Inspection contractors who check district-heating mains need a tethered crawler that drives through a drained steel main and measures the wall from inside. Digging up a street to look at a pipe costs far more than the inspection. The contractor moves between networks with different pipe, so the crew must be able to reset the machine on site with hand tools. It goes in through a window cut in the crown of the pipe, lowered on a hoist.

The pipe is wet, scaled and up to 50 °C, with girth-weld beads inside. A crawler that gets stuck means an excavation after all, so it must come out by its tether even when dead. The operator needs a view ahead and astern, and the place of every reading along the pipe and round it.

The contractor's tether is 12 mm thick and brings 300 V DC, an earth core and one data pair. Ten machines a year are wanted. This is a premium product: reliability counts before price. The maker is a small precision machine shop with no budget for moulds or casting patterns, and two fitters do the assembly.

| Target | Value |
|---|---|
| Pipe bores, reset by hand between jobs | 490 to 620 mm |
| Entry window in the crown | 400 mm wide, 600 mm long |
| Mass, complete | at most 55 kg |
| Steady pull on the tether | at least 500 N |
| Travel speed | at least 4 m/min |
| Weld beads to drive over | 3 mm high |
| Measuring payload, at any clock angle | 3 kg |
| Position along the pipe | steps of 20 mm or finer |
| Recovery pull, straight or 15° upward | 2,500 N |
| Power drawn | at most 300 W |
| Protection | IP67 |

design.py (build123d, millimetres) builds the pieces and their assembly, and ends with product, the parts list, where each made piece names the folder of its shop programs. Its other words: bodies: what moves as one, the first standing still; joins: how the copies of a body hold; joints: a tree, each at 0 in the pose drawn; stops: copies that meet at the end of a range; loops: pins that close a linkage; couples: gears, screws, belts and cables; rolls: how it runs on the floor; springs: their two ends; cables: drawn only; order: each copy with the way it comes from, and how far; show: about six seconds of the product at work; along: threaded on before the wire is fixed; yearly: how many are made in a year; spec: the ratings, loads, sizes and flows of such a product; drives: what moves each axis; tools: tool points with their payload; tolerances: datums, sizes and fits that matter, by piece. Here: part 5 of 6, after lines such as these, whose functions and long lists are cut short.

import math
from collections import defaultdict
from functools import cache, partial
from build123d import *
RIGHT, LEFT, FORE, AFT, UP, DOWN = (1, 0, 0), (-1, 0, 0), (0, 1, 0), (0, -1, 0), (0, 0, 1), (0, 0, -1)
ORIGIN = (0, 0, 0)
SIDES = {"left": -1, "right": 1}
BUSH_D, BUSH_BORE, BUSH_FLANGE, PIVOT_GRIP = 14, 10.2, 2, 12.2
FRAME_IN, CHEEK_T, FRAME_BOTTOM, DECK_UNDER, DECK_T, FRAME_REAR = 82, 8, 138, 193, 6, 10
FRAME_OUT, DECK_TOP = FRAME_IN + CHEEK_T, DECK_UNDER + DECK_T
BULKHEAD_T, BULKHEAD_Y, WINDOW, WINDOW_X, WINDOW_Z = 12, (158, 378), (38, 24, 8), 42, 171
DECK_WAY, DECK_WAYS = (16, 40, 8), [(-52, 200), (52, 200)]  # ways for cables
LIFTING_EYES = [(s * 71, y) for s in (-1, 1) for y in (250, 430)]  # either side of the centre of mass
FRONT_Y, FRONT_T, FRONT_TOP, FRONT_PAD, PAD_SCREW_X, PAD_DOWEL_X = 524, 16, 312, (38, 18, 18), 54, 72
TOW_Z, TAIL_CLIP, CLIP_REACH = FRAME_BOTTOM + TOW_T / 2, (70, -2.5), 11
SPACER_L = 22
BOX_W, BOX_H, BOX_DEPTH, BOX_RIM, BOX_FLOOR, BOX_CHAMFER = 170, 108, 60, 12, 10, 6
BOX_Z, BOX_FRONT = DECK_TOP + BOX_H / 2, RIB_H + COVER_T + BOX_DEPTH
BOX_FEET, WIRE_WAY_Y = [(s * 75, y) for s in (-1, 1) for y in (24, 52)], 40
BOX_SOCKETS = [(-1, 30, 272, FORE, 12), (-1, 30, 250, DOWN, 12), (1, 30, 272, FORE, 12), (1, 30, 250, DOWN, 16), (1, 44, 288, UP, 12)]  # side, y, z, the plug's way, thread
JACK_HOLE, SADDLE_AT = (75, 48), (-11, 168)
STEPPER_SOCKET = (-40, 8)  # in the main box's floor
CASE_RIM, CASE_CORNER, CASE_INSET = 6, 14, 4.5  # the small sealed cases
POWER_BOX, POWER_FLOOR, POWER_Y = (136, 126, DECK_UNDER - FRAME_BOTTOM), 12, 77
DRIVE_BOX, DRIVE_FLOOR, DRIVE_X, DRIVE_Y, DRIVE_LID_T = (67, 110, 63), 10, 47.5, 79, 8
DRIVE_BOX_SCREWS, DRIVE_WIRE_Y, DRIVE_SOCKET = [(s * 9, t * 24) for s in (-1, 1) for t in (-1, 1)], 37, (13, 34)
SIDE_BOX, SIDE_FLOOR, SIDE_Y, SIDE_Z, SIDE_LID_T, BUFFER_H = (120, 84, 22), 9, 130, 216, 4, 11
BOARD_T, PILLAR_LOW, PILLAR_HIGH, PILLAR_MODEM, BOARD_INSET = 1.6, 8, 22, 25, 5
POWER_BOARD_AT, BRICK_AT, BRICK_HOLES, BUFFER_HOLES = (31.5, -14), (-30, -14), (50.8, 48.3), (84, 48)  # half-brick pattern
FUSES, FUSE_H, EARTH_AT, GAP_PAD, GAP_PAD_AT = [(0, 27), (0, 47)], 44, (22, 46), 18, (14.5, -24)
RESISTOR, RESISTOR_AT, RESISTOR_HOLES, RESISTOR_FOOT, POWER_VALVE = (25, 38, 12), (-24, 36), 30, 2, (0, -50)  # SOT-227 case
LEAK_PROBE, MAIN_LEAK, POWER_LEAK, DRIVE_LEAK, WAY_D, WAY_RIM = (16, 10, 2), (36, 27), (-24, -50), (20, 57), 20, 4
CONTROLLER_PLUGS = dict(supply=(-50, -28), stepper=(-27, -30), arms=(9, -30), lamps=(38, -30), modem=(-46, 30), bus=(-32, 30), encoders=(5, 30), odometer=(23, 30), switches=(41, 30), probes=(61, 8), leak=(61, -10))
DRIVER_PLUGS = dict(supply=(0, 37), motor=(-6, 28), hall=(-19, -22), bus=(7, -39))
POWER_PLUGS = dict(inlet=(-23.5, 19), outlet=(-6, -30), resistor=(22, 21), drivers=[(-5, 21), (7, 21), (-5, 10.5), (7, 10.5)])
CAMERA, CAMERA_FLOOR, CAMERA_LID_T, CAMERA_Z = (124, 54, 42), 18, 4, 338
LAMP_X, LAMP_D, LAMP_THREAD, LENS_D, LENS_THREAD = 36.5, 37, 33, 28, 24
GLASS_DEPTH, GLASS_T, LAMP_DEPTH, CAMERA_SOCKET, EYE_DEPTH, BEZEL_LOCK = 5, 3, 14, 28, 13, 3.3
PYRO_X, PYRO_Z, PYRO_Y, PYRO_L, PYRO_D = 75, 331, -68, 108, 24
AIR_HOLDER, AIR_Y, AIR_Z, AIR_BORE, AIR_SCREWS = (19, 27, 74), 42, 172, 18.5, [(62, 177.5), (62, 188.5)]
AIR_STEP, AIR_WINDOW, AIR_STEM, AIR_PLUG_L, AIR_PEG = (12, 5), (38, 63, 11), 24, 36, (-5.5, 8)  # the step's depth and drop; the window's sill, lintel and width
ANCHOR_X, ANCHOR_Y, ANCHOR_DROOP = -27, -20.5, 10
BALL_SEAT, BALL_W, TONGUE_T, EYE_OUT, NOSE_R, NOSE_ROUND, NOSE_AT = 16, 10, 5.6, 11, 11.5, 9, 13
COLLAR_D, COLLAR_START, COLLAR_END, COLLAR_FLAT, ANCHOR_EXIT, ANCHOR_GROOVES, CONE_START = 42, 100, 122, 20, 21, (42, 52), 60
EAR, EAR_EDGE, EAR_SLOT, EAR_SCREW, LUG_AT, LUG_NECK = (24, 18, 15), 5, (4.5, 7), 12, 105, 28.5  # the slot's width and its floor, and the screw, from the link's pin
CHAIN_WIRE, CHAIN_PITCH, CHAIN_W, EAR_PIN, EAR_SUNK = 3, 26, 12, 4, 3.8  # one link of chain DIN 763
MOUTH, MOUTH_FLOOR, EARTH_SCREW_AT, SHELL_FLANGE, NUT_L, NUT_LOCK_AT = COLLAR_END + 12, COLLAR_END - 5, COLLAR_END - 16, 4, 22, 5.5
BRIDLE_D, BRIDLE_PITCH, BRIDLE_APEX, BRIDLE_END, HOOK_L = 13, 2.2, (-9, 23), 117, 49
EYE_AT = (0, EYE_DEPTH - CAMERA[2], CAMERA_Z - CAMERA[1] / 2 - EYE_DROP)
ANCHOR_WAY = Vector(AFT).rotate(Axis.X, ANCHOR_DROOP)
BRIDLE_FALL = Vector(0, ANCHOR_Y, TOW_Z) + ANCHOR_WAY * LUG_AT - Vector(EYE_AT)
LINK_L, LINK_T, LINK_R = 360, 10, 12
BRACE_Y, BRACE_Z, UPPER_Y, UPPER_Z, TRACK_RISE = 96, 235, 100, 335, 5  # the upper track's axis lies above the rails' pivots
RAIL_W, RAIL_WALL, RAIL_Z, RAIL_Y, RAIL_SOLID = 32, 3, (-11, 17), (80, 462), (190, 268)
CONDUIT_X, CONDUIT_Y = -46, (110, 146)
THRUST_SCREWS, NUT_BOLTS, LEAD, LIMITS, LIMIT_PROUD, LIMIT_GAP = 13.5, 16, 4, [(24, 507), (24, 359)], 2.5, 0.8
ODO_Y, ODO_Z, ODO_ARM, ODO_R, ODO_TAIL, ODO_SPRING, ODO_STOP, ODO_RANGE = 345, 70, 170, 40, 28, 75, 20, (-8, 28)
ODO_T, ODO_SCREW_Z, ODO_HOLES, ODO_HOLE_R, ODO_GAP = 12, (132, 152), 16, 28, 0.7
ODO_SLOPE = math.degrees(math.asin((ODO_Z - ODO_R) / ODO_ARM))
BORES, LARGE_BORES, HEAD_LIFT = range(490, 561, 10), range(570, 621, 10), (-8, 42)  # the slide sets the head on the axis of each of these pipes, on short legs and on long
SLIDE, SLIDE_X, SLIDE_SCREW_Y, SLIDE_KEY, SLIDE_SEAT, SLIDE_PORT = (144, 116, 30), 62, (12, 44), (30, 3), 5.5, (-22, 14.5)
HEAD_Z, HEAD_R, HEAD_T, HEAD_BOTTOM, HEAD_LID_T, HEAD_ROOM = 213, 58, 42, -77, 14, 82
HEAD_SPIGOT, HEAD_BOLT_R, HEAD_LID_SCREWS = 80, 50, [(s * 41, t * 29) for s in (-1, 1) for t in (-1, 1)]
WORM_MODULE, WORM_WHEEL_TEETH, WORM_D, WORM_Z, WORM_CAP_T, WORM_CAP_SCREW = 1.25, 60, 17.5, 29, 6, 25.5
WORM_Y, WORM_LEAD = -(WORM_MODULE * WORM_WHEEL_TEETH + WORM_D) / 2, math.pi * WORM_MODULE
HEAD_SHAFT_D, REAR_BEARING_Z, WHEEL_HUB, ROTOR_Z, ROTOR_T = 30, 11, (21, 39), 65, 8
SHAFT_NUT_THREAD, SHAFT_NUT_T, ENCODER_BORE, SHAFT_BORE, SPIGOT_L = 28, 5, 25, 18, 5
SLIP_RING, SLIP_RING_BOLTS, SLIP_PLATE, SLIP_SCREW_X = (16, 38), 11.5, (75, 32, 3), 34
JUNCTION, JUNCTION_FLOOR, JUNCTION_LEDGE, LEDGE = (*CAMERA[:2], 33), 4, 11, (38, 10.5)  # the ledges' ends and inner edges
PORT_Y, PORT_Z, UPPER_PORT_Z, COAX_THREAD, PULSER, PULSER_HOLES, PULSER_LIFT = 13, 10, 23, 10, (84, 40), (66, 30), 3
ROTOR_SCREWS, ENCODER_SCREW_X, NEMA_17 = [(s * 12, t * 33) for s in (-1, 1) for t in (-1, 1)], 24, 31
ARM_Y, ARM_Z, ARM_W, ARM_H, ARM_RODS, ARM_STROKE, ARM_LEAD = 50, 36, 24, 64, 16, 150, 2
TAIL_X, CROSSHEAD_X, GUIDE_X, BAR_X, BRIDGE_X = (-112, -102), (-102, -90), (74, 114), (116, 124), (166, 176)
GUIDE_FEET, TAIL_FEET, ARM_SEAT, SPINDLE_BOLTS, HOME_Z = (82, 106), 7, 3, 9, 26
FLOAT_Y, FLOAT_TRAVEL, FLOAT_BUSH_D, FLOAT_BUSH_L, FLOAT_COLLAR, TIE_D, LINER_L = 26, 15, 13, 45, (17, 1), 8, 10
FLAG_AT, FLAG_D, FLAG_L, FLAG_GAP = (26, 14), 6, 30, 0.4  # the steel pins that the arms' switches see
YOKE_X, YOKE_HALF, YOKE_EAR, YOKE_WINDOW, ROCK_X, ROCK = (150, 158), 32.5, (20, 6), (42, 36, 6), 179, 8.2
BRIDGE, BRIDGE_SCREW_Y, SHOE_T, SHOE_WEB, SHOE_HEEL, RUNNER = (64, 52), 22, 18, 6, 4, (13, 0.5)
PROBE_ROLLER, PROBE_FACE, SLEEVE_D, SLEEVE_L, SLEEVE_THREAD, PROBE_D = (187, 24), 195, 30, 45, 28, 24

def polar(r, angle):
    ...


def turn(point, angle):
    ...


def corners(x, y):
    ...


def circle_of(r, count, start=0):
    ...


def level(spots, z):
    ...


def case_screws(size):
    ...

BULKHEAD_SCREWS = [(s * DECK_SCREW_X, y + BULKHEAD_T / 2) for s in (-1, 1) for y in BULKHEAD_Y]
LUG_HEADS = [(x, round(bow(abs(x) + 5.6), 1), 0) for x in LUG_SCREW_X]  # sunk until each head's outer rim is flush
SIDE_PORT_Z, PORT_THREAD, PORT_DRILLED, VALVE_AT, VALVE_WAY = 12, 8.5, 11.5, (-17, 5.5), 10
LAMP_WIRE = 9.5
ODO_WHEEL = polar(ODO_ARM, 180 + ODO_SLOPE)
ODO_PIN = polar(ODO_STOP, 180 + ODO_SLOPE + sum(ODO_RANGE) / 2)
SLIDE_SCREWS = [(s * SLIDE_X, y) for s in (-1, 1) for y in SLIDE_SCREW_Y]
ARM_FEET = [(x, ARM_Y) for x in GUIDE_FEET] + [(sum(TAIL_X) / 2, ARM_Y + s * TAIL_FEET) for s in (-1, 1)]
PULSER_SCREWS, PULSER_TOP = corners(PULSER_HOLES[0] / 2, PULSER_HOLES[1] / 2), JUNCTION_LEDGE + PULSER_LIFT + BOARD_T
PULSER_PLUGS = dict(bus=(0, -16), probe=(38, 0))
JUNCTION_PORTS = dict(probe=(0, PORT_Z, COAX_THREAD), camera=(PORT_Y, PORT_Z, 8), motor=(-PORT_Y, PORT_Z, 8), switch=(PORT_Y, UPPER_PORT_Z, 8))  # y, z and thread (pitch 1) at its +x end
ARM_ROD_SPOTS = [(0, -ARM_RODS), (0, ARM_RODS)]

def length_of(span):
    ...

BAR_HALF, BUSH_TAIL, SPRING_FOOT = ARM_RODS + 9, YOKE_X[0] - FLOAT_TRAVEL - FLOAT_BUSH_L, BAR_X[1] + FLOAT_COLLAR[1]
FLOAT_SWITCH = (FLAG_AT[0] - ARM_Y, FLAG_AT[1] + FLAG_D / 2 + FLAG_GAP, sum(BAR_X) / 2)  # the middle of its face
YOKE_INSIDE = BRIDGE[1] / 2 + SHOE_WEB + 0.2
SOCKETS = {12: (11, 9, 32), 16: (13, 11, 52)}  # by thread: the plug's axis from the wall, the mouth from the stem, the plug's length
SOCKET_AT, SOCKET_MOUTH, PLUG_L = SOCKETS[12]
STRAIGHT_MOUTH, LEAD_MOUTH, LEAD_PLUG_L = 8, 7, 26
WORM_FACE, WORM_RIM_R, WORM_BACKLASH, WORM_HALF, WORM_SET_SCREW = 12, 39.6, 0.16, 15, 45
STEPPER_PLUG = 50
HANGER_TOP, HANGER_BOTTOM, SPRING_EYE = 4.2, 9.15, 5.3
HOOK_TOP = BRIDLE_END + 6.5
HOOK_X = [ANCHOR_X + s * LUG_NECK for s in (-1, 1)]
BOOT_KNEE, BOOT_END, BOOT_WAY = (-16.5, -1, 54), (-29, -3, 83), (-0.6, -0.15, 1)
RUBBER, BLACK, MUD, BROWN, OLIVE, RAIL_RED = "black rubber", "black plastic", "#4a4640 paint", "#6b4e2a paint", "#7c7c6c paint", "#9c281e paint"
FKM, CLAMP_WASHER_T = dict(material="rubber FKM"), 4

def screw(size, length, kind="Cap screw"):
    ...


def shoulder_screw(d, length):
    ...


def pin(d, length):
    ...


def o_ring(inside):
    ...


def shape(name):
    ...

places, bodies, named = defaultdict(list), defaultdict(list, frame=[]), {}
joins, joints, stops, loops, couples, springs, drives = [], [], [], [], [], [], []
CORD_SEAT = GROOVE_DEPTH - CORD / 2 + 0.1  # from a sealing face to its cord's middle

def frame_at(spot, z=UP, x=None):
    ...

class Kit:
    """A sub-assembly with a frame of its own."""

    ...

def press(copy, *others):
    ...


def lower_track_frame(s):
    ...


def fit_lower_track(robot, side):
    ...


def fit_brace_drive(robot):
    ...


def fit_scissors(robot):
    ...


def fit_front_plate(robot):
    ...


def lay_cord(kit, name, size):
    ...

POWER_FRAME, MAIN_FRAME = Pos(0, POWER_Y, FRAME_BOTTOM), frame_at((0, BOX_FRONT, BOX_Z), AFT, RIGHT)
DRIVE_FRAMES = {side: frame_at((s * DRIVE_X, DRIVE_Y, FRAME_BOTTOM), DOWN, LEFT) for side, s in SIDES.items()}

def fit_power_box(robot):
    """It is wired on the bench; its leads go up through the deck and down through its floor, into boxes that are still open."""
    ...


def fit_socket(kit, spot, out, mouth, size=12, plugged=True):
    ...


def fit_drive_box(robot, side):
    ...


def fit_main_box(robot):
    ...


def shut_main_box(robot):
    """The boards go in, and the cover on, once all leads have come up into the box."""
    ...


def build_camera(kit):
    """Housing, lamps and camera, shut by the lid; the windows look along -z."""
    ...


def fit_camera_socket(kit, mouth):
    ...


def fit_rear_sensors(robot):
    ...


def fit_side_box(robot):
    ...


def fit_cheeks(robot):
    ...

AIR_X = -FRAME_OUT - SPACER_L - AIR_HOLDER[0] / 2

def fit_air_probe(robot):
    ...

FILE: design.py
def fit_odometer(kit):
    """The arm trails at 23 degrees in a bore of 500, so that it lifts over steps of 20 when the crawler backs out."""
    unit, arm_z, post = kit.aside("odometer", frame_at((ODO_T / 2, ODO_Y, ODO_Z), RIGHT, FORE)), BUSH_FLANGE, 22
    bracket = unit.put("Odometer bracket", (0, 0, -ODO_T), x=RIGHT)
    stop = unit.put(pin(8, 20), (*ODO_PIN, 1 - ODO_T), join=(bracket, "press"))
    swing = unit.aside("arm", Pos(0, 0, arm_z), "odometer arm")
    arm = swing.put("Odometer arm", x=(*ODO_WHEEL, 0))
    swing.put("Pivot bush", z=DOWN, join=(arm, "press"))
    pick_up = polar(ODO_ARM - ODO_HOLE_R, 180 + ODO_SLOPE)
    swing.put("Odometer encoder", (*pick_up, ODO_GAP - BUSH_FLANGE), DOWN, way=UP)
    swing.put("Limit switch nut", (*pick_up, LINK_T))
    hub = swing.aside("wheel", Pos(*ODO_WHEEL, -BUSH_FLANGE), "odometer wheel")
    named["odometer"] = hub.put("Odometer wheel", z=DOWN)
    hub.put("Pivot bush", join=(named["odometer"], "press"))
    swing.take(hub, DOWN)
    swing.put(shoulder_screw(10, 12), (*ODO_WHEEL, -PIVOT_GRIP), DOWN)
    swing.put("Nut M4", (0, ODO_TAIL, LINK_T))
    swing.put(screw(4, 20), (0, ODO_TAIL, post))
    unit.take(swing, UP)
    unit.put(shoulder_screw(10, 12), (0, 0, PIVOT_GRIP))
    unit.put("Nut M4", (-ODO_SPRING, ODO_TAIL, 0))
    unit.put(screw(4, 35), (-ODO_SPRING, ODO_TAIL, arm_z + post))
    ends = [(x, ODO_TAIL, arm_z + post - 4.5) for x in (2 - ODO_SPRING, -2)]
    springs.append({"copy": unit.put("Odometer spring", ends[0], RIGHT, way=FORE), "from": ["frame", unit.point(ends[0])], "to": ["odometer arm", unit.point(ends[1])]})
    unit.joint("odometer arm", "hinge", "frame", "odometer arm", ORIGIN, UP, range=list(ODO_RANGE), holds_by="load")  # its spring presses the wheel on the pipe's bottom
    unit.joint("odometer wheel", "hinge", "odometer arm", "odometer wheel", (*ODO_WHEEL, 0), DOWN)
    stops.extend({"joint": "odometer arm", "at": end, "between": [arm, stop]} for end in ODO_RANGE)
    kit.take(unit, DOWN)
    kit.many(screw(5, 20), [(0, BULKHEAD_Y[1] + BULKHEAD_T, z) for z in ODO_SCREW_Z], FORE)


def build_probe_holder(arm, name, bushes):
    """The yoke floats on two springs, and the holder rocks in it.

    Towed along the wall, a shoe's ramp rides over girth welds up to 5 high: it pushes sideways with 0.8 of the lift (at a friction of 0.3), the liners
    take 3.4 times that, and their friction of 0.15 uses 40% of the lift. The side force stays under 120 N; the ties bear 840.
    """
    floating, body = f"{name} yoke", f"{name} holder"
    kit, t = arm.aside("holder", Pos(-ARM_Y, 0, 0), body), length_of(BRIDGE_X)
    kit.put("Bridge", (0, 0, BRIDGE_X[0]), x=RIGHT)
    sleeve = kit.put("Probe sleeve", (0, 0, PROBE_FACE - SLEEVE_L))
    kit.put("Lock ring", (0, 0, BRIDGE_X[0]), DOWN)
    kit.put("Probe", (0, 0, PROBE_FACE - 39), join=(sleeve, "glue"))
    for s in (-1, 1):
        shoe = kit.put("Probe shoe", (0, s * BRIDGE[1] / 2, BRIDGE_X[0]), (0, s, 0), (-s, 0, 0))
        kit.many(screw(3, 12, "Button screw"), [(k * BRIDGE_SCREW_Y, s * (BRIDGE[1] / 2 + SHOE_WEB), BRIDGE_X[0] + t / 2) for k in (-1, 1)], (0, s, 0))
        for k in (1, 2) * (s < 0):
            spot, roller = ((-1) ** k * PROBE_ROLLER[1], 0, PROBE_ROLLER[0]), f"{name} roller {k}"
            kit.put("Probe roller", spot, FORE, body=roller)
            kit.joint(roller, "hinge", body, roller, spot, FORE)
    fork = kit.aside("yoke", body=floating)
    yoke = fork.put("Yoke", (0, 0, YOKE_X[0]), x=RIGHT)
    fork.put("Float flag", (*FLAG_AT, YOKE_X[1]), DOWN, join=(yoke, "press"))
    kit.take(fork, DOWN)
    for s in (-1, 1):
        kit.put(pin(5, 12), (0, s * (YOKE_INSIDE + YOKE_EAR[1] - 12), ROCK_X), (0, s, 0), body=floating, join=(yoke, "press"))
    for x in (-FLOAT_Y - ARM_Y, FLOAT_Y - ARM_Y):
        copy = arm.put("Probe spring", (x, 0, SPRING_FOOT))
        springs.append({"copy": copy, "from": [name, arm.point((x, 0, SPRING_FOOT))], "to": [floating, arm.point((x, 0, YOKE_X[0]))]})
    arm.take(kit, UP)
    ties = arm.many(shoulder_screw(TIE_D, FLOAT_BUSH_L + FLOAT_TRAVEL), [(s * FLOAT_Y - ARM_Y, 0, BUSH_TAIL) for s in (-1, 1)], DOWN, floating)
    kit.joint(floating, "slide", name, floating, (0, 0, BAR_X[1]), DOWN, range=[0, FLOAT_TRAVEL])
    kit.joint(body, "hinge", floating, body, (0, 0, ROCK_X), FORE, range=[-ROCK, ROCK], holds_by="load")  # the wall sets it
    stops.extend([{"joint": floating, "at": 0, "between": [ties[0], bushes[0]]}, {"joint": floating, "at": FLOAT_TRAVEL, "between": [yoke, bushes[0]]}])
    stops.extend({"joint": body, "at": s * ROCK, "between": [shoe, yoke]} for s in (-1, 1))


def arm_frame(angle):
    return Rot(0, 0, angle) * frame_at((0, ARM_Y, ARM_Z), RIGHT, FORE)


def build_arm(rotor, name, angle):
    kit = rotor.aside(name, arm_frame(angle), name)
    guide = kit.put("Guide block", (0, 0, GUIDE_X[0]), x=RIGHT, body="rotor")
    press(guide, *kit.many("Arm bush", level(ARM_ROD_SPOTS, GUIDE_X[0] + 16), DOWN, "rotor"), *kit.many("Arm bush", level(ARM_ROD_SPOTS, GUIDE_X[1] - 16), UP, "rotor"))
    kit.many("Arm rod", level(ARM_ROD_SPOTS, CROSSHEAD_X[1] - ARM_SEAT), UP)
    cross = kit.aside("crosshead")
    crosshead = cross.put("Crosshead", (0, 0, CROSSHEAD_X[0]), x=RIGHT)
    nut = cross.put("Spindle nut", (0, 0, CROSSHEAD_X[1]))
    cross.put("Home flag", (0, HOME_Z, CROSSHEAD_X[0]), join=(crosshead, "press"))
    kit.take(cross, DOWN)
    kit.many(screw(5, 20, "Flat screw"), level(ARM_ROD_SPOTS, CROSSHEAD_X[0]), DOWN)
    end, bushes = kit.aside("bar"), []
    bar = end.put("Probe bar", (0, 0, BAR_X[0]), x=RIGHT)
    for s in (-1, 1):
        lined = end.aside(f"bush {s}", Pos(s * FLOAT_Y - ARM_Y, 0, BUSH_TAIL))
        bushes.append(lined.put("Float bush"))
        press(bushes[-1], bar, lined.put("Float liner", (0, 0, 0.5), way=DOWN), lined.put("Float liner", (0, 0, FLOAT_BUSH_L - LINER_L - 0.5)))
        end.take(lined, UP)
    end.put("Probe grommet", (-ARM_Y, 0, BAR_X[0]), join=(bar, "glue"))
    x, _, z = FLOAT_SWITCH
    end.put("Home switch", FLOAT_SWITCH, AFT, way=FORE)  # the flag passes its face at half the float, where the arm stops with 7 of travel to spare
    end.put("Home switch nut", (x, BAR_HALF, z), FORE, RIGHT)
    kit.take(end, UP)
    kit.many(screw(5, 16, "Flat screw"), level(ARM_ROD_SPOTS, BAR_X[1]), UP)
    build_probe_holder(kit, name, bushes)
    tail = kit.aside("tail", body="rotor")
    unit = tail.step([tail.place("Spindle drive", (0, 0, TAIL_X[0]), x=RIGHT), tail.place("Spindle", (0, 0, TAIL_X[0]), body=f"{name} spindle")], UP)
    block = tail.put("Tail block", (0, 0, TAIL_X[0]), x=RIGHT)
    tail.many(screw(3, 16, "Flat screw"), [(0, s * SPINDLE_BOLTS, TAIL_X[1]) for s in (-1, 1)], UP)
    tail.put("Home switch", (0, HOME_Z, TAIL_X[1] - FLAG_GAP), way=DOWN)
    tail.put("Home switch nut", (0, HOME_Z, TAIL_X[0]), DOWN, RIGHT)
    kit.take(tail, DOWN)
    rotor.take(kit, UP)
    rotor.many(screw(4, 16), level([turn(spot, angle) for spot in ARM_FEET], -ROTOR_T), DOWN)
    kit.joint(name, "slide", "rotor", name, (0, 0, GUIDE_X[0]), UP, range=[0, ARM_STROKE])
    kit.joint(f"{name} spindle", "hinge", "rotor", f"{name} spindle", (0, 0, TAIL_X[0]), DOWN)
    couples.append({"follows": f"{name} spindle", "drive": name, "ratio": 360 / ARM_LEAD, "between": [unit[1], nut], "unit": True})
    stops.extend([{"joint": name, "at": 0, "between": [crosshead, block]}, {"joint": name, "at": ARM_STROKE, "between": [nut, guide]}])
    # The offset probe cocks the rods in their bushes: 250 N at the nut pull it off the wall with 160.
    drives.append({"joint": name, "by": unit, "rated": 250, "peak": 350, "speed": 10})


HEAD_FRAME = frame_at((0, FRONT_Y + FRONT_T + SLIDE[2], HEAD_Z), FORE, LEFT)
ROTOR_FRAME = Pos(0, 0, ROTOR_Z + ROTOR_T)
FRONT_CAMERA = frame_at((0, 0, JUNCTION[2] + CAMERA_LID_T + CAMERA[2]), DOWN, RIGHT)
SLIP_RING_Z, SLIDE_PORT_Z = -SPIGOT_L - SLIP_PLATE[2], SLIDE_PORT[1] - SLIDE[2]
SLIDE_PORTS = [((0, -SLIDE[1] / 2, SLIDE_PORT_Z), AFT, RIGHT, 16), ((-SLIDE[0] / 2, SLIDE_PORT[0], SLIDE_PORT_Z), LEFT, FORE, 12)]


def build_rotor(head):
    rotor = head.aside("rotor", ROTOR_FRAME, "rotor")
    named["rotor"] = rotor.put("Rotor plate", (0, 0, -ROTOR_T), x=RIGHT)
    box, end = rotor.aside("junction"), JUNCTION[0] / 2
    box.put("Rotor junction", x=RIGHT)
    box.put(o_ring(42), (0, 0, CORD_SEAT), way=DOWN)
    box.many("Board spacer", level(PULSER_SCREWS, JUNCTION_LEDGE), UP)
    box.put("Pulser board", (0, 0, JUNCTION_LEDGE + PULSER_LIFT), x=RIGHT)
    box.many(screw(3, 10), level(PULSER_SCREWS, PULSER_TOP), UP)
    box.put("Test valve", (-end, -PORT_Y, PORT_Z), LEFT, UP)  # where the other end has the camera's socket
    sockets = [(s, s * y, z, size) for s in (-1, 1) for name, (y, z, size) in JUNCTION_PORTS.items() if (s, name) != (-1, "camera")]
    for part, out in (("socket", end), ("plug", end + LEAD_MOUTH)):
        for s, y, z, size in sockets:
            box.put(f"{'Coaxial' if size == COAX_THREAD else 'Lead'} {part}", (s * out, y, z), (s, 0, 0), UP)
    lay_cord(box, "Camera", JUNCTION)
    rotor.take(box, UP)
    camera = rotor.aside("camera", FRONT_CAMERA)
    build_camera(camera)
    fit_camera_socket(camera, DOWN)
    rotor.take(camera, UP)
    rotor.many(screw(4, 55), level(case_screws(CAMERA), -ROTOR_T), DOWN)
    build_arm(rotor, "arm 1", 0)
    build_arm(rotor, "arm 2", 180)
    return rotor


def build_slip_ring(head):
    """It lies in the shaft's bore, and a rubber sleeve turns its rotor."""
    kit, tip = head.aside("slip ring", Pos(0, 0, SLIP_RING_Z)), SLIP_RING[1]
    _, turning = kit.step([kit.place("Slip ring", x=RIGHT), kit.place("Slip ring rotor", (0, 0, tip - 7.5), body="rotor")], UP)
    kit.put("Slip ring plate", x=RIGHT)
    kit.many(screw(3, 6, "Button screw"), level(circle_of(SLIP_RING_BOLTS, 3), -2.5), DOWN)
    return kit, kit.put("Slip ring sleeve", (0, 0, tip + 1), body="rotor", join=(turning, "press"))


def fit_head(robot):
    body = "head slide"
    kit = robot.aside("head", HEAD_FRAME, body)
    housing = kit.put("Head housing", x=RIGHT)
    spindle = kit.aside("shaft", body="rotor")
    lid = spindle.put("Head lid", (0, 0, HEAD_T), x=RIGHT, body=body)
    front, _ = spindle.bearing("6806", (0, 0, HEAD_T), UP, DOWN, "rotor", body)
    press(lid, spindle.put("Head seal", (0, 0, HEAD_T + HEAD_LID_T - 5), body=body))
    spindle.put(o_ring(87), (0, 0, HEAD_T + CORD_SEAT), way=DOWN, body=body)
    shaft = spindle.put("Head shaft", x=RIGHT)
    spindle.put("Wheel spacer", (0, 0, WHEEL_HUB[1]), way=DOWN)
    spindle.put("Wheel key", (HEAD_SHAFT_D / 2 - 3, 0, sum(WHEEL_HUB) / 2), RIGHT, UP, join=(shaft, "press"))
    wheel = spindle.put("Worm wheel", x=RIGHT, way=DOWN)
    spindle.put("Wheel spacer", (0, 0, WHEEL_HUB[0]), DOWN)
    rear, _ = spindle.bearing("6806", (0, 0, REAR_BEARING_Z), UP, DOWN, "rotor", body)
    press(shaft, front, rear)
    spindle.put("Shaft nut", (0, 0, REAR_BEARING_Z - SHAFT_NUT_T), way=DOWN)
    kit.take(spindle, UP)
    kit.many(screw(4, 16), level(HEAD_LID_SCREWS, HEAD_T + HEAD_LID_T - 5), UP)

    across = kit.within(frame_at((0, WORM_Y, WORM_Z), RIGHT, DOWN))
    drive, face = across.aside("worm drive"), HEAD_R + WORM_CAP_T
    unit = drive.step([drive.place("Stepper", (0, 0, face), x=RIGHT), drive.place("Stepper shaft", (0, 0, face), x=FORE, body="worm")], UP)
    seat_plate = drive.put("Stepper plate", (0, 0, HEAD_R), x=RIGHT, way=DOWN)
    drive.many(screw(3, 10, "Flat screw"), level(corners(NEMA_17 / 2, NEMA_17 / 2), HEAD_R), DOWN)
    screw_shaft = drive.aside("worm", body="worm")
    worm = screw_shaft.put("Worm", x=FORE)
    press(worm, screw_shaft.bearing("6900", (0, 0, HEAD_R), DOWN, UP, "worm", body)[0])
    drive.take(screw_shaft, DOWN)
    drive.put(screw(4, 4, "Set screw"), (0, 6, WORM_SET_SCREW), FORE, body="worm")
    across.take(drive, UP, travel=2 * HEAD_R + 10, lead=WORM_LEAD, at=across.point(ORIGIN))  # the throat lets the worm in endwise only
    across.bearing("6900", (0, 0, -HEAD_R), UP, DOWN, "worm", body)
    cap = across.put("Worm cap", (0, 0, -HEAD_R), DOWN, RIGHT)
    for s in (-1, 1):
        across.many(screw(4, 12), [(0, k * WORM_CAP_SCREW, s * face) for k in (-1, 1)], (0, 0, s))
    joins.extend([*faces, "glue"] for faces in ((cap, housing), (seat_plate, housing), (unit[0], seat_plate)))  # flange sealant; the screws hold

    encoder = kit.step([kit.place("Head encoder", (0, 0, 2), x=RIGHT), kit.place("Head encoder ring", body="rotor")], DOWN)
    joins.append([encoder[1], shaft, "glue"])
    kit.many(screw(3, 8), [(s * ENCODER_SCREW_X, 0, 2) for s in (-1, 1)], DOWN)
    kit.put(pin(6, 20), (0, HEAD_BOLT_R, 10), DOWN, join=(housing, "press"))

    kit.put(o_ring(42), (0, 0, ROTOR_Z - CORD_SEAT), body="rotor")
    kit.take(build_rotor(kit), UP)
    kit.within(ROTOR_FRAME, "rotor").many(screw(5, 16, "Flat screw"), level(ROTOR_SCREWS, 0), UP)

    slip_ring, sleeve = build_slip_ring(kit)
    kit.take(slip_ring, DOWN)
    press(shaft, sleeve)
    kit.many(screw(3, 8), [(s * SLIP_SCREW_X, 0, SLIP_RING_Z) for s in (-1, 1)], DOWN)

    back = kit.aside("slide")
    back.put("Head slide", (0, 0, -SLIDE[2]), x=RIGHT)
    back.put(o_ring(87), (0, 0, -CORD_SEAT))
    for port in SLIDE_PORTS:
        fit_socket(back, *port)
    kit.take(back, DOWN)
    kit.many(screw(6, 30), level(circle_of(HEAD_BOLT_R, 6), 9 - SLIDE[2]), DOWN)
    across.put("Plug", (21, 0, face + STEPPER_PLUG), RIGHT)
    robot.take(kit, FORE)
    clamps = [(x, FRONT_Y, HEAD_Z + y) for x, y in SLIDE_SCREWS]
    washers = robot.many("Clamp washer", clamps, AFT, body, then=(10, UP))
    screws = robot.many(screw(8, 35), [(x, y - CLAMP_WASHER_T, z) for x, y, z in clamps], AFT, body, then=(40, UP))
    robot.joint("head lift", "slide", "frame", body, (0, FRONT_Y + FRONT_T, HEAD_Z), UP, range=list(HEAD_LIFT), holds_by=[washers[0], named["front plate"]])
    stops.extend({"joint": "head lift", "at": end, "between": [named["front plate"], copy]} for end, copy in zip(HEAD_LIFT, screws))
    kit.joint("head", "hinge", body, "rotor", (0, 0, WORM_Z), UP)
    across.joint("worm", "hinge", body, "worm", ORIGIN, UP)
    couples.append({"follows": "worm", "drive": "head", "ratio": -WORM_WHEEL_TEETH, "between": [worm, wheel]})
    # In line contact the flanks bear about 180 MPa at the rated torque and 205 at the peak, against 270 or more that the bronze allows.
    drives.append({"joint": "head", "by": unit, "rated": 10, "peak": 13, "speed": 30})


ANCHOR_FRAME = frame_at((ANCHOR_X, ANCHOR_Y, TOW_Z), ANCHOR_WAY, RIGHT)
BRIDLE_FRAME = frame_at(EYE_AT, BRIDLE_FALL.cross(Vector(RIGHT)), RIGHT)
BOOT_AT = COLLAR_END + NUT_L + 1


def fit_tether(robot):
    eye = robot.aside("tow lug", Pos(0, 0, TOW_Z))
    lug = eye.put("Tow lug", x=RIGHT)
    _, race = eye.step([eye.place("Anchor ball", (ANCHOR_X, ANCHOR_Y, 0), RIGHT, body="anchor"), eye.place("Anchor ball seat", (ANCHOR_X, ANCHOR_Y, 0), RIGHT)], LEFT)
    press(lug, race)
    robot.take(eye, AFT)
    robot.many(screw(5, 16, "Flat screw"), [(x, y, TOW_Z) for x, y, _ in LUG_HEADS], AFT)
    kit = robot.aside("anchor", ANCHOR_FRAME, "anchor")
    anchor = kit.put("Anchor body", x=RIGHT)
    kit.put("Tail relief", (NOSE_R, 0, ANCHOR_EXIT), RIGHT, join=(anchor, "glue"))
    kit.put("Socket insert", (0, 0, MOUTH_FLOOR), join=(anchor, "glue"))
    kit.put(screw(4, 12, "Set screw"), (0, 18.97, EARTH_SCREW_AT), FORE)  # bonds the anchor to the insert's earth clip
    links, link_top = [], CHAIN_PITCH + CHAIN_WIRE / 2 - EAR_PIN / 2 - BRIDLE_FALL.length - 0.05
    for s, x in zip((-1, 1), HOOK_X):
        clevis = kit.aside(f"ear {s}", frame_at((s * COLLAR_FLAT, 0, LUG_AT), (s, 0, 0), UP))
        ear = clevis.put("Anchor ear", x=RIGHT)
        links.append(clevis.within(clevis.frame.inverse() * BRIDLE_FRAME).put("Collar link", (x, link_top, 0), LEFT, UP, way=FORE))
        joins.append([links[-1], clevis.put(pin(EAR_PIN, 20), (0, 0, EAR[2] - 20), join=(ear, "press")), "linked"])
        kit.take(clevis, (s, 0, 0))
        kit.put(screw(4, 16), (s * (COLLAR_FLAT + EAR[2] - EAR_SUNK), 0, LUG_AT + EAR_SCREW), (s, 0, 0))
    robot.take(kit, AFT)
    robot.put(pin(8, 20), (ANCHOR_X + 10, ANCHOR_Y, TOW_Z), LEFT, body="anchor", join=(anchor, "press"))
    kit.joint("anchor", "ball", "frame", "anchor", ORIGIN, UP, slack=True)
    robot.put("Tail plug", (WINDOW_X, POWER_Y + POWER_BOX[1] / 2 + STRAIGHT_MOUTH, WINDOW_Z), FORE, then=(90, DOWN))

    plug = kit.aside("plug")
    shell = plug.put("Plug shell", (0, 0, MOUTH))
    plug.put("Plug insert", (0, 0, MOUTH_FLOOR + 2.5), way=DOWN, join=(shell, "glue"))
    plug.put(o_ring(17.5), (0, 0, MOUTH - 6), in_place="opened")
    plug.put("Anchor nut", (0, 0, COLLAR_END), x=RIGHT)
    plug.put("Boot", (0, 0, BOOT_AT), x=RIGHT, join=(shell, "press"))
    robot.take(plug, ANCHOR_WAY)
    robot.within(ANCHOR_FRAME, "anchor").put(screw(3, 4, "Set screw"), (0, 18, COLLAR_END + NUT_LOCK_AT), FORE)

    bridle = robot.within(BRIDLE_FRAME)
    hang = Vector(-BRIDLE_APEX[0], BRIDLE_APEX[1]).normalized()
    hanger = bridle.put("Hanger link", tuple(hang * HANGER_TOP), Vector(UP).cross(hang), UP, join=(named["eye"], "linked"), in_place="opened")
    spring = bridle.put("Bridle spring", x=RIGHT, in_place="threaded")
    springs.append({"copy": spring, "from": ["frame", bridle.point((BRIDLE_APEX[0], -BRIDLE_APEX[1], 0))], "to": ["anchor", bridle.point((HOOK_X[0], -HOOK_TOP, 0))]})
    for x, link_, s in zip(HOOK_X, links, (-1, 1)):
        bridle.put("Snap hook", (x, -HOOK_TOP, 0), (0, 0, s), (s, 0, 0), body="anchor", join=(link_, "linked"), in_place="opened")


robot = Kit("robot")
deck = robot.put("Deck", (0, 0, DECK_UNDER), x=RIGHT)
for spot in level(DECK_WAYS, DECK_UNDER):
    robot.put("Deck lining", spot, x=RIGHT, join=(deck, "glue"))
fit_brace_drive(robot)
robot.step([robot.place("Limit switch", (x, y, DECK_TOP + LIMIT_PROUD)) for x, y in LIMITS], DOWN)
robot.many("Limit switch nut", level(LIMITS, DECK_UNDER), DOWN)
fit_power_box(robot)
fit_main_box(robot)
for y in BULKHEAD_Y:
    wall = robot.put("Bulkhead", (0, y + BULKHEAD_T, 0), AFT, RIGHT, way=FORE, then=(6, DOWN))
    for s in (-1, 1):
        robot.put("Window lining", (s * WINDOW_X, y + BULKHEAD_T, WINDOW_Z), AFT, RIGHT, way=FORE, join=(wall, "glue"))
robot.many(screw(5, 12), level(BULKHEAD_SCREWS, DECK_TOP), UP)
for side in SIDES:
    fit_drive_box(robot, side)
fit_odometer(robot)
fit_scissors(robot)
for spot in LIFTING_EYES:
    robot.put("Lifting eye", (*spot, DECK_TOP), x=FORE, then=(14, (spot[0], 0, 0)))
    robot.put("Nut M8", (*spot, DECK_UNDER), DOWN)
fit_front_plate(robot)
fit_cheeks(robot)
fit_head(robot)
shut_main_box(robot)
fit_air_probe(robot)
fit_side_box(robot)
for side in SIDES:
    fit_lower_track(robot, side)
fit_rear_sensors(robot)
fit_tether(robot)


def cable(d, finish, *run):
    """run: spots (x, y, z) or (x, y, z, direction); a body's name holds for the spots that follow it."""
    body, marks = "frame", []
    for item in run:
        if isinstance(item, str):
            body = item
        else:
            marks.append((body, Vector(item[:3]), item[3] if len(item) > 3 else None))
    through = []
    for k, (on, spot, way) in enumerate(marks):
        way = Vector(way) if way else (marks[min(k + 1, len(marks) - 1)][1] - spot).normalized() + (spot - marks[max(k - 1, 0)][1]).normalized() if 0 < k < len(marks) - 1 else marks[max(k, 1)][1] - marks[max(k, 1) - 1][1]
        through.append([on, [round(v, 1) for v in spot], [round(v, 3) for v in way.normalized()]])
    return {"d": d, "finish": finish, "through": through}


def seen_from(frame, *run):
    """The same spots, given in a sub-assembly's frame."""
    kit = Kit("", frame=frame)
    return [(*kit.point(spot[:3]), *([kit.way(spot[3])] if len(spot) > 3 else [])) for spot in run]


def out_of_drive_box(x):
    return x, DRIVE_Y + DRIVE_BOX[1] / 2 + LARGE_AT, FRAME_BOTTOM - DRIVE_SOCKET[1] - LARGE_END, DOWN


def track_lead(side):
    """Its loop is the slack for the widest splay on long legs."""
    s = SIDES[side]
    inside = seen_from(lower_track_frame(s), (-s * 44, 59, 4, (s * 0.1, -1, 0)), (-s * 27, 40, 2, (s, -0.42, -0.1)), (-s * 16, 36.5, 1, (s, 0, -0.1)), (0, 53, 0, FORE), (0, MOTOR_END, 0, FORE))
    return cable(5, GREY, out_of_drive_box(s * (DRIVE_X + DRIVE_SOCKET[0])), (s * 58, 164, 24, (-s * 0.15, 1, 0)), (s * 56, 184, 23, FORE), (s * 72, 201, 18, (s, 0, -0.3)), f"{side} track", *inside)


def coil(start, y, z, r, phase):
    """Five turns about a line along an arm."""
    return [(start + 0.9 * k, y + a, z + b) for k in range(20) for a, b in [polar(r, 90 * k + phase)]]


def rotor_leads(name, angle):
    """From the junction to an arm's motor, whose cap takes the home switch, and in a coil each to its probe (coaxial) and to its float's switch."""
    on_rotor, port, wall = HEAD_FRAME * ROTOR_FRAME * Rot(0, 0, angle), JUNCTION[0] / 2 + LEAD_MOUTH + LEAD_PLUG_L, JUNCTION[0] / 2 - CASE_RIM
    motor = seen_from(on_rotor, (-port, PORT_Y, PORT_Z, LEFT), (-112, 18, 9), (-126, 36, 9), (-131, ARM_Y, ARM_Z - 12, UP))
    home = seen_from(on_rotor, (-126, ARM_Y, ARM_Z + HOME_Z, LEFT), (-142, ARM_Y, ARM_Z + HOME_Z), (-152, ARM_Y, ARM_Z + 11, DOWN))
    turns = coil(85, 0, ARM_Z + 4, 11, -90)
    fixed = seen_from(on_rotor, (port, 0, PORT_Z, RIGHT), (106, -6, 12), (104, -18, 17), (92, -20, 22), (85, -10, 27), *turns[:10])
    moving = seen_from(on_rotor, *turns[10:], (108, -5, 33), (BAR_X[0], 0, ARM_Z, RIGHT))
    coax = cable(3, RUBBER, "rotor", *fixed, name, *moving, f"{name} holder", *seen_from(on_rotor, (PROBE_FACE - 39, 0, ARM_Z, RIGHT)))
    turns, (x, y, z) = coil(92, 8, 74, 9, 0), FLOAT_SWITCH
    fixed = seen_from(on_rotor, (port, PORT_Y, UPPER_PORT_Z, RIGHT), (103, 15, 31), (100, 16.5, 44), (93, 17, 60), *turns[:10])
    moving = seen_from(on_rotor, *turns[10:], (111, 17, 74), (113, 20, 84), (118, 25, 86), (z, ARM_Y + x, ARM_Z + y + 24, DOWN))
    under = lambda s, y: [(0, 0, 0, UP), (s * 8, y / 4, 7.5), (s * 38, y / 2, 7.5)]
    inside = [[*under(1, 4), (47, 8, 15), (wall, PORT_Y, UPPER_PORT_Z, RIGHT)], [*under(-1, PORT_Y), (-wall, PORT_Y, PORT_Z, LEFT)]]
    burst = seen_from(on_rotor, (*PULSER_PLUGS["probe"], PULSER_TOP + 5, RIGHT), (wall, 0, PORT_Z, RIGHT))
    return [cable(3, RUBBER, "rotor", *motor), cable(2.5, RUBBER, "rotor", *home), coax, cable(2.5, RUBBER, "rotor", *fixed, name, *moving), cable(2.5, RUBBER, "rotor", *burst),
            *(cable(2, WIRE, "rotor", *seen_from(HEAD_FRAME, (0, 0, SLIP_RING_TIP, UP)), *seen_from(on_rotor, *run)) for run in inside)]


def slide_harness():
    """Inside the head's slide: from its two sockets to the slip ring and the encoder."""
    z, ring_at, bottom = SLIDE_PORT_Z, SLIP_RING_Z - 2.5, 8 - SLIDE[1] / 2
    runs = [
        [(0, bottom, z, FORE), (0, -34, z, FORE), (0, -10, z - 5), (0, 0, ring_at, UP)],
        [(8 - SLIDE[0] / 2, SLIDE_PORT[0], z, RIGHT), (-30, SLIDE_PORT[0], z, RIGHT), (-10, -6, z - 5), (-2, 0, ring_at, UP)],
        [(2, bottom, z, FORE), (2, -34, z, FORE), (4, -23, -6, UP), (4, -23, 2, UP)],
    ]
    return [cable(3, WIRE, "head slide", *seen_from(HEAD_FRAME, *run)) for run in runs]


def camera_leads(frame, body):
    inside = lambda x: [(CAMERA[0] / 2 - 7, 0, CAMERA_SOCKET, LEFT), ((x + 55) / 2, -15, 32), (x, -LAMP_WIRE, 21, DOWN), (x, -LAMP_WIRE, LAMP_DEPTH - BOARD_T, DOWN)]
    runs = [inside(-LAMP_X), inside(LAMP_X), [(CAMERA[0] / 2 - 7, 2, CAMERA_SOCKET, LEFT), (11, 2, 32, LEFT)]]
    return [cable(2, WIRE, body, *seen_from(frame, *run)) for run in runs]


def on_plug(spot, floor, at=(0, 0), tier=0, mated=10):
    """The first two spots of a lead that leaves the plug on a board's header; a JST XH stands 10 high, a VH 16.5."""
    x, y, top = at[0] + spot[0], at[1] + spot[1], floor + PILLAR_LOW + BOARD_T + tier * (PILLAR_HIGH + BOARD_T) + mated
    return [(x, y, top, UP), (x, y, top + 4)]

def main_box_harness():
    plug = {name: on_plug(spot, BOX_FLOOR, mated=16.5 if name == "supply" else 10) for name, spot in CONTROLLER_PLUGS.items()}
    camera, air, pulser, head, pyrometer = ([(s * 66, z - BOX_Z, min(BOX_FRONT - y, 35)), (s * (BOX_W / 2 - 8), z - BOX_Z, BOX_FRONT - y, (s, 0, 0))] for s, y, z, *_ in BOX_SOCKETS)
    inside = [
        [*plug["stepper"], (-34, 20, 38), (-39, 38.5, 30, DOWN), (-39, 38, 17), (-40, 24, 14), (*STEPPER_SOCKET, 12), (*STEPPER_SOCKET, 8, DOWN)], [*plug["arms"], (30, -16, 34), *head], [*plug["encoders"], (30, 8, 36), *head], [*plug["lamps"], (22, -16, 37), (-46, 13, 38), *camera],
        [*plug["bus"], (10, 19, 34), *pulser], [*plug["probes"], (68, 20, 32), pyrometer[1]], [*plug["probes"], (0, 2, 37), *air], [*plug["leak"], (54, -24, 36), (MAIN_LEAK[0], BOX_RIM + LEAK_PROBE[2] - BOX_H / 2, MAIN_LEAK[1], AFT)],
        [*plug["modem"], (-46, 38.5, 40), (-46, 38.5, 50), (-42, 24, 52, AFT)],
        [*plug["lamps"], (48, -20, 36), *head], [*plug["switches"], (50, 14, 37), *head],
        [camera[1][:3] + (RIGHT,), (-69.5, 19, 45, UP), (-62, 16, 53), (-52, 12, 51, RIGHT)], [head[1][:3] + (LEFT,), (69.5, -3, 45, UP), (62, -3, 53), (50, -3, 50, LEFT)],  # video to the modem
    ]
    way = lambda x, y: [*seen_from(MAIN_FRAME, (x, -36, BOX_FRONT - WIRE_WAY_Y - y + 1)), (x, WIRE_WAY_Y + y, DECK_TOP + 8, DOWN), (x, WIRE_WAY_Y + y, DECK_UNDER - 3, DOWN)]
    from_plug = lambda name, *on: seen_from(MAIN_FRAME, *plug[name], *on)
    gland = lambda s: [(s * 30, 100, 184), (s * WINDOW_X, 132 + s, WINDOW_Z, FORE)]
    outlet = seen_from(POWER_FRAME, *on_plug(POWER_PLUGS["outlet"], POWER_FLOOR, POWER_BOARD_AT, mated=16.5)[::-1])
    down = [
        [*from_plug("supply", (-24, -22, 39)), *way(0, 4), (20, 36, 185), outlet[0], outlet[1][:3]],
        [*from_plug("odometer", (4, 0, 35)), *way(4, -3), (-6, 60, 182), *gland(-1)],
        [*from_plug("switches", (10, -4, 35)), *way(0, -5), (-8, 56, 185), *gland(-1)],
        [*seen_from(MAIN_FRAME, (-10, -24, 53, AFT), (-5, -38, 50)), *way(5, 2), (12, 64, 184), *gland(1)],
        *([*from_plug("bus", (-10, 0, 35)), *way(-5, 2 * s), (s * 20, 76, 186), *into_drive_box(side, 4), *seen_from(DRIVE_FRAMES[side], (25, 0, 33), *on_plug(DRIVER_PLUGS["bus"], DRIVE_FLOOR)[:0:-1], (*on_plug(DRIVER_PLUGS["bus"], DRIVE_FLOOR)[0][:3], DOWN))] for side, s in SIDES.items()),
    ]
    leak = [*from_plug("leak", (30, -18, 39)), *way(0, 0), (-8, 36, 178), *seen_from(POWER_FRAME, (*POWER_LEAK, POWER_FLOOR + LEAK_PROBE[2], DOWN))]
    return [*(cable(3, WIRE, *seen_from(MAIN_FRAME, *run)) for run in inside), *(cable(3, WIRE, *run) for run in down), cable(1.5, WIRE, *leak)]


def leak_lead(side):
    """From the probe in the power box on to the one in a drive box."""
    s, wall = SIDES[side], DRIVE_BOX[0] / 2 - CASE_RIM - LEAK_PROBE[2]
    over = seen_from(POWER_FRAME, (POWER_LEAK[0] + 4 * s, POWER_LEAK[1], POWER_FLOOR + LEAK_PROBE[2], UP), (POWER_LEAK[0] + 10 * s, -44, 40), (s * 52, 8, 46))
    return cable(1.5, WIRE, *over, *into_drive_box(side, 0, 4)[:-2], *seen_from(DRIVE_FRAMES[side], (4, 46, 14), (20, 42.5, 15.5), (25.5, 32, 20), (25.5, 26, 40), (wall + 1, DRIVE_LEAK[0], DRIVE_LEAK[1] - LEAK_PROBE[1] / 2, UP)))


def into_drive_box(side, x, y=0):
    """Down the wire way, and past the edge of the first board."""
    return seen_from(DRIVE_FRAMES[side], (x, DRIVE_WIRE_Y + y - 3, -28), (x, DRIVE_WIRE_Y + y, -POWER_FLOOR, UP), (x, DRIVE_WIRE_Y + y, DRIVE_FLOOR - 4, UP), (x, 45.5, 17), (x, 43, 29))


def power_box_harness():
    plug = lambda spot: seen_from(POWER_FRAME, *on_plug(spot, POWER_FLOOR, POWER_BOARD_AT, mated=16.5))
    brick = lambda x, y: seen_from(POWER_FRAME, (BRICK_AT[0] + x, BRICK_AT[1] + y + 6, POWER_FLOOR + 26), (BRICK_AT[0] + x, BRICK_AT[1] + y, POWER_FLOOR + 14, DOWN))
    fuse = lambda spot, side, z, way: seen_from(POWER_FRAME, (spot[0] + side * 6.5, spot[1], z, way))
    inlet, lug = (WINDOW_X, 134, WINDOW_Z, AFT), seen_from(POWER_FRAME, (EARTH_AT[0] + 8, EARTH_AT[1], POWER_FLOOR + 10, DOWN))
    poles = [run for k, spot in enumerate(FUSES) for run in ([inlet, (30, POWER_Y + spot[1], 174), *fuse(spot, 1, 36, LEFT)], [*fuse(spot, -1, 40, LEFT), *brick(-12 * k, 20)])]
    resistor = seen_from(POWER_FRAME, (20, 14, 49), (-12, 28, 42), (*RESISTOR_AT, POWER_FLOOR + RESISTOR[2], DOWN))
    runs = [[*plug(POWER_PLUGS["inlet"]), *brick(0, -20)], [*plug(POWER_PLUGS["resistor"]), *resistor]]
    for k, spot in enumerate(POWER_PLUGS["drivers"]):
        side, tier = list(SIDES)[k % 2], k // 2
        start, above = on_plug(DRIVER_PLUGS["supply"], DRIVE_FLOOR, tier=tier)
        over = [(2, 94, 187), (-18, 98, 184)] * (side == "left")
        runs.append([*plug(spot), *over, *into_drive_box(side, -4 * tier), *seen_from(DRIVE_FRAMES[side], *[(-2, 46, 52)] * tier, above, (*start[:3], DOWN))])
    return [*(cable(2.5, WIRE, *run) for run in poles + runs), cable(2.5, "#88b020 plastic", inlet, (36, 122, 172), *lug)]


def drive_box_harness(side):
    """The inner socket's motor goes to the first board, the outer one's to the second."""
    runs = []
    for tier in (0, 1):
        x = SIDES[side] * DRIVE_SOCKET[0] * (1 - 2 * tier)
        for name in ("motor", "hall"):
            start, above = on_plug(DRIVER_PLUGS[name], DRIVE_FLOOR, tier=tier)
            over = [(above[0], above[1] + 4, above[2] + 1, FORE), (x, 39, above[2] - 3), (x, 45, 43)] if tier else [(above[0], above[1] + 4, above[2] + 1, FORE)]
            runs.append([start, *over, (x, 47, DRIVE_SOCKET[1] + 4 * tier, (0, 1, -tier))])
    first, second = (on_plug(DRIVER_PLUGS["bus"], DRIVE_FLOOR, tier=tier) for tier in (0, 1))
    runs.append([*first, (7, -46, 39), (7, -46, 53), second[1], (*second[0][:3], DOWN)])
    return [cable(2, WIRE, *seen_from(DRIVE_FRAMES[side], *run)) for run in runs]


WIRE, GREY = "red plastic", "#77777a rubber"
PLUG_X, PLUG_END, LARGE_AT, LARGE_END = BOX_W / 2 + SOCKET_AT, SOCKET_MOUTH + PLUG_L, SOCKETS[16][0], sum(SOCKETS[16][1:])
INNER_SOCKET, MOTOR_END, SLIP_RING_TIP = DRIVE_X - DRIVE_SOCKET[0], 132, SLIP_RING_Z + SLIP_RING[1] + 7.5
SIDE_PORT_X, LEAD_Z, PICK_UP = FRAME_OUT + SPACER_L + SIDE_PORT_Z, UPPER_Z + RAIL_Z[1] + 5, polar(ODO_ARM - ODO_HOLE_R, 180 + ODO_SLOPE)

# Supply rails and what hangs on them
#   300 V DC, 1 A: console, tether, its plug in the anchor, grey tail, socket on the power box, two fuses (both poles, 3.15 A), converter brick.
#     The tether's earth core mates first, is bonded to the anchor by a set screw, and ends on its own screw in the power box; the faces where
#     power box, deck, cheeks, tow bar and lug meet are masked from the paint. The console's latching stop button and its insulation monitor
#     drop the contactor of this rail: all drives stop, and the tracks can be towed. The data pair goes on to the modem.
#   48 V, 8 A (brick, fuse on the power board): four driver boards, built for 2.5 A and limited to 1 A, by the wire ways under the power box.
#     Left box: left and upper track. Right box: right track and brace. Each motor lead ends in a hybrid plug: its three phases have contacts
#     of 250 V, and its Hall sensors and encoder a screened insert of their own.
#     Towed, the track motors feed this rail. The power board's chopper switches the brake resistor on at 53.5 V and off at 52, under the suppressor's 56.7
#     and the 60 V parts; it can sink 128 W. The tow speed is 0.1 m/s: above it the belts slip, which keeps what the motors give under 90 W.
#   24 V, 4 A (converter on the power board, cooled through the gap pad, behind an ideal diode): controller board, modem, buffer, pulser, cameras, lamps, pyrometer,
#     air probe, switches. The controller drives the stepper (1.2 A) by a lead of its own, and both arm motors (0.5 A each) by the black head cable
#     of 19 cores, which also carries the encoders, the arms' switches and the front camera. The grey cable brings 24 V and the bus from the side box for the pulser.
#     The slip ring takes these to the rotor, and nothing above 24 V: the pulser board makes its own 250 V, and pulses and echoes stay between it and the probes, on coaxial leads and plugs of 1500 V.
#     Each arm's home and float switch share an input. Brace limit switches and odometer come in by the power box's gland.
#     When the supply fails, the buffer in the side box holds this rail for 10 s at 40 W, and the diode keeps it from the tracks and the brace. The controller
#     puts out stepper, lamps and pulser, and, only if a float switch shows a probe on the wall, draws the arms in; should that fail too, the shoes' ramps ride out the tow.
#   5 V, 0.5 A (regulators on controller and driver boards): logic, RS-485 between the boards, Hall sensors and encoders;
#     3.3 V from it for the controller's inertial sensor, which gives the body's roll and pitch. The controller's leak input takes four probes side by side:
#     on the floors of main box and power box, and at the lid of each drive box.
# The gland of the power box has an insert for three leads, which are drawn on its axis
cables = [
    cable(12, "#b8b4a8 rubber", "anchor", *seen_from(ANCHOR_FRAME, (*BOOT_END[:2], BOOT_AT + BOOT_END[2] - 4, BOOT_WAY)), "frame", (-104, -318, 62), (-170, -420, 6, (-0.6, -1, 0))),
    cable(10, "#8e8c88 rubber", "anchor", *seen_from(ANCHOR_FRAME, (0, 0, ANCHOR_EXIT, RIGHT), (NOSE_R + 18, 0, ANCHOR_EXIT, RIGHT)), "frame", (22, -62, 122), (35, -68, 85), (43, -55, 44), (45, -18, 42), (47, 2, 76),
          (52, 5, 112), (TAIL_CLIP[0] - 4, TAIL_CLIP[1], FRAME_BOTTOM - 5, RIGHT), (TAIL_CLIP[0] + 4, TAIL_CLIP[1], FRAME_BOTTOM - 5, RIGHT), (108, 12, 150), (115, 26, 195), (104, 62, 222), (99, 150, 222, FORE), (99, 215, 205), (100, 250, 152),
          (92, 264, 128), (70, 268, 128), (48, 246, 156), (WINDOW_X, POWER_Y + POWER_BOX[1] / 2 + STRAIGHT_MOUTH + SOCKETS[16][2], WINDOW_Z, AFT)),
    cable(9, "#202228 rubber", (BOX_W / 2 + LARGE_AT, 30, 250 - LARGE_END, DOWN), (98, 19, 168), (93, 2, 161), (76, -1, 159), (45, 4, 158), (SADDLE_AT[0] + 5, 8, SADDLE_AT[1], LEFT), (SADDLE_AT[0] - 5, 8, SADDLE_AT[1], LEFT), (-50, 5, 169), (-69, 8.5, 170),
          (-75, 28, 170, FORE), (-75, 134, 170, FORE), (-68, 147, 171), (-55, 158, 171), (-50, 178, 171, FORE), (-42, 300, 175), (-WINDOW_X, 384, WINDOW_Z, FORE), (-46, 440, 156), (-68, 486, 122), (-104, 516, 112),
          "head slide", (-106, 548, 132), *seen_from(HEAD_FRAME, (LARGE_END, -SLIDE[1] / 2 - LARGE_AT, SLIDE_PORT_Z, LEFT))),
    cable(4, GREY, (SIDE_PORT_X, 176, SIDE_Z - 14, FORE), (SIDE_PORT_X, 214, SIDE_Z - 14, FORE), (110, 280, 204), (96, 350, 202, FORE), (98, 450, 204), (104, 490, 240),
          "head slide", (96, 534, 268), *seen_from(HEAD_FRAME, (-SLIDE[0] / 2 - SOCKET_AT, SLIDE_PORT[0] + PLUG_END, SLIDE_PORT_Z, AFT))),
    cable(5, RUBBER, *seen_from(MAIN_FRAME, (STEPPER_SOCKET[0] - PLUG_END, STEPPER_SOCKET[1], -SOCKET_AT, LEFT)), (-99, 92, 255), (-99, 136, 224), (-96, 200, 202, FORE), (-96, 400, 202, FORE), (-112, 460, 176),
          "head slide", (-116, 515, 160), *seen_from(HEAD_FRAME, (HEAD_R + WORM_CAP_T + STEPPER_PLUG, WORM_Y, WORM_Z - 21 - PLUG_L, UP))),
    cable(5, RUBBER, (PLUG_X, 30 + PLUG_END, 272, FORE), (100, 130, 268), (112, 205, 262), (124, 232, 246), (SIDE_PORT_X, 212, SIDE_Z + 14, AFT), (SIDE_PORT_X, 176, SIDE_Z + 14, AFT)),
    cable(5, RUBBER, (PYRO_X, PYRO_Y + PYRO_L + 6 + PLUG_L, PYRO_Z, FORE), (86, 96, 338), (98, 80, 352), (97, 54, 350), (PLUG_X, 44, 288 + PLUG_END, DOWN)),
    cable(5, RUBBER, (-CAMERA[0] / 2 - SOCKET_AT, CAMERA_SOCKET - CAMERA[2] + PLUG_END, CAMERA_Z, FORE), (-82, 78, 336), (-92, 108, 310), (-96, 100, 280), (-PLUG_X, 30 + PLUG_END, 272, AFT)),
    cable(5, GREY, (-PLUG_X, 30, 250 - PLUG_END, DOWN), (-99, 30, 170), (-110, 36, 142), (-120, 58, 148), (-121, 82, 188), (-121, 96, 270), (AIR_X, 96, 316, UP), (AIR_X, 79, 334, AFT),
          (AIR_X, AIR_Y + AIR_BORE - 1, 317, DOWN), (AIR_X, AIR_Y + AIR_BORE, AIR_Z + AIR_HOLDER[2] + AIR_STEM + AIR_PLUG_L, DOWN)),
    *(track_lead(side) for side in SIDES),
    cable(5, RUBBER, out_of_drive_box(-INNER_SOCKET), (-35, 164, 24), (-34, 184, 44), (-32, 198, 100), (-44, 214, 150), (-50, 208, 196, UP), (-66, 180, 222), (-74, 120, 222),
          "outer links", (-74, 112, 244), (-66, 170, 258), (-72, 246, 278), (-76, 268, 296), "inner links", (-66, 236, 298), (-60, 180, 308), (-74, 144, 318),
          "upper track", (-78, 124, 340), (-77, 108, 353), (-61, 94, LEAD_Z, RIGHT), (CONDUIT_X, CONDUIT_Y[0], LEAD_Z, FORE), (CONDUIT_X, CONDUIT_Y[1] + 3, LEAD_Z, FORE), (-39, 157, 356), (-28, 148, 353), (-15, 141, 346),
          (0, 153, UPPER_Z + TRACK_RISE, FORE), (0, UPPER_Y + MOTOR_END, UPPER_Z + TRACK_RISE, FORE)),
    cable(5, GREY, out_of_drive_box(INNER_SOCKET), (37, 164, 24), (45, 184, 44), (52, 198, 100), (58, 210, 150), (53, 204, 196, UP), (42, 172, 216), (32, 136, 228), (17, 122, BRACE_Z, LEFT)),
    cable(2.5, RUBBER, (-WINDOW_X, 131, WINDOW_Z, FORE), (-WINDOW_X, 176, WINDOW_Z, FORE), (-14, 240, 182), (28, 300, 168), (27, 346, 154), (*LIMITS[1], DECK_TOP - 27, UP)),
    cable(2.5, RUBBER, (-WINDOW_X, 131, WINDOW_Z, FORE), (-WINDOW_X, 176, WINDOW_Z, FORE), (-12, 236, 184), (38, 296, 174), (WINDOW_X, 384, 166, FORE), (30, 488, 158), (*LIMITS[0], DECK_TOP - 27, UP)),
    cable(2.5, RUBBER, (-WINDOW_X, 131, WINDOW_Z, FORE), (-WINDOW_X, 176, WINDOW_Z, FORE), (-16, 244, 180), (24, 296, 158), (36, 340, 110), "odometer arm", (34, 320, 70), (40, 250, 54), (50, 218, 48),
          (ODO_T / 2 + 30 + ODO_GAP, ODO_Y + PICK_UP[0], ODO_Z + PICK_UP[1], LEFT)),
    *main_box_harness(),
    *power_box_harness(),
    *(lead for side in SIDES for lead in (*drive_box_harness(side), leak_lead(side))),
    *slide_harness(),
    *rotor_leads("arm 1", 0),
    *rotor_leads("arm 2", 180),
    cable(2, WIRE, "rotor", *seen_from(HEAD_FRAME, (0, 0, SLIP_RING_TIP, UP)), *seen_from(HEAD_FRAME * ROTOR_FRAME, (0, 0, 0, UP), (8, 4, 7.5), (38, 7.5, 7.5), (JUNCTION[0] / 2 - CASE_RIM, PORT_Y, PORT_Z, RIGHT))),
    cable(2, WIRE, "rotor", *seen_from(HEAD_FRAME, (0, 0, SLIP_RING_TIP, UP)),
          *seen_from(HEAD_FRAME * ROTOR_FRAME, (0, 0, 0, UP), (-8, -3, 7.5), (-39, -7, 7.5), (-48, -7, 17, UP), (-39, -8, 28), (-8, -15, 30.5), (*PULSER_PLUGS["bus"], PULSER_TOP + 8, DOWN))),
    cable(3, RUBBER, "rotor", *seen_from(HEAD_FRAME * ROTOR_FRAME, (JUNCTION[0] / 2 + LEAD_MOUTH + LEAD_PLUG_L, PORT_Y, PORT_Z, RIGHT), (105, 22, 8), (95, 30, 7), (76, 28, 12), (66, 24, 32, UP), (66, 22, 90), (70, 12, 103)),
          *seen_from(HEAD_FRAME * ROTOR_FRAME * FRONT_CAMERA, (CAMERA[0] / 2 + SOCKET_AT, 0, CAMERA_SOCKET - PLUG_END, UP))),
    *camera_leads(frame_at((0, -CAMERA[2], CAMERA_Z), FORE, LEFT), "frame"),
    *camera_leads(HEAD_FRAME * ROTOR_FRAME * FRONT_CAMERA, "rotor"),
]

if __name__ == "__main__":
    assembly = Compound(children=[
        *[at * shape("Deck") for at in places["Deck"]],  # Deck
        *[at * shape("Deck lining") for at in places["Deck lining"]],  # Deck lining
        *[at * shape("Thrust block") for at in places["Thrust block"]],  # Thrust block
        *[at * shape("Lead screw") for at in places["Lead screw"]],  # Lead screw
        *[at * shape("Bearing 7001 inner") for at in places["Bearing 7001 inner"]],  # Bearing 7001 inner
        *[at * shape("Bearing 7001 outer") for at in places["Bearing 7001 outer"]],  # Bearing 7001 outer
        *[at * shape("Lock nut") for at in places["Lock nut"]],  # Lock nut
        *[at * shape("Thrust cap") for at in places["Thrust cap"]],  # Thrust cap
        *[at * shape("Cap screw M4x10") for at in places["Cap screw M4x10"]],  # Cap screw M4x10
        *[at * shape("Pin 4x12") for at in places["Pin 4x12"]],  # Pin 4x12
        *[at * shape("Cap screw M6x16") for at in places["Cap screw M6x16"]],  # Cap screw M6x16
        *[at * shape("Brace gearmotor") for at in places["Brace gearmotor"]],  # Brace gearmotor
        *[at * shape("Brace gearmotor shaft") for at in places["Brace gearmotor shaft"]],  # Brace gearmotor shaft
        *[at * shape("Motor bracket") for at in places["Motor bracket"]],  # Motor bracket
        *[at * shape("Cap screw M4x16") for at in places["Cap screw M4x16"]],  # Cap screw M4x16
        *[at * shape("Coupling") for at in places["Coupling"]],  # Coupling
        *[at * shape("Set screw M4x6") for at in places["Set screw M4x6"]],  # Set screw M4x6
        *[at * shape("Cap screw M5x16") for at in places["Cap screw M5x16"]],  # Cap screw M5x16
        *[at * shape("Pivot block") for at in places["Pivot block"]],  # Pivot block
        *[at * shape("Sealing washer") for at in places["Sealing washer"]],  # Sealing washer
        *[at * shape("Guide rod") for at in places["Guide rod"]],  # Guide rod
        *[at * shape("Carriage") for at in places["Carriage"]],  # Carriage
        *[at * shape("Carriage bush") for at in places["Carriage bush"]],  # Carriage bush
        *[at * shape("Die spring") for at in places["Die spring"]],  # Die spring
        *[at * shape("Nut plate") for at in places["Nut plate"]],  # Nut plate
        *[at * shape("Shoulder screw 8x65") for at in places["Shoulder screw 8x65"]],  # Shoulder screw 8x65
        *[at * shape("Lead nut") for at in places["Lead nut"]],  # Lead nut
        *[at * shape("Cap screw M4x12") for at in places["Cap screw M4x12"]],  # Cap screw M4x12
        *[at * shape("Limit switch") for at in places["Limit switch"]],  # Limit switch
        *[at * shape("Limit switch nut") for at in places["Limit switch nut"]],  # Limit switch nut
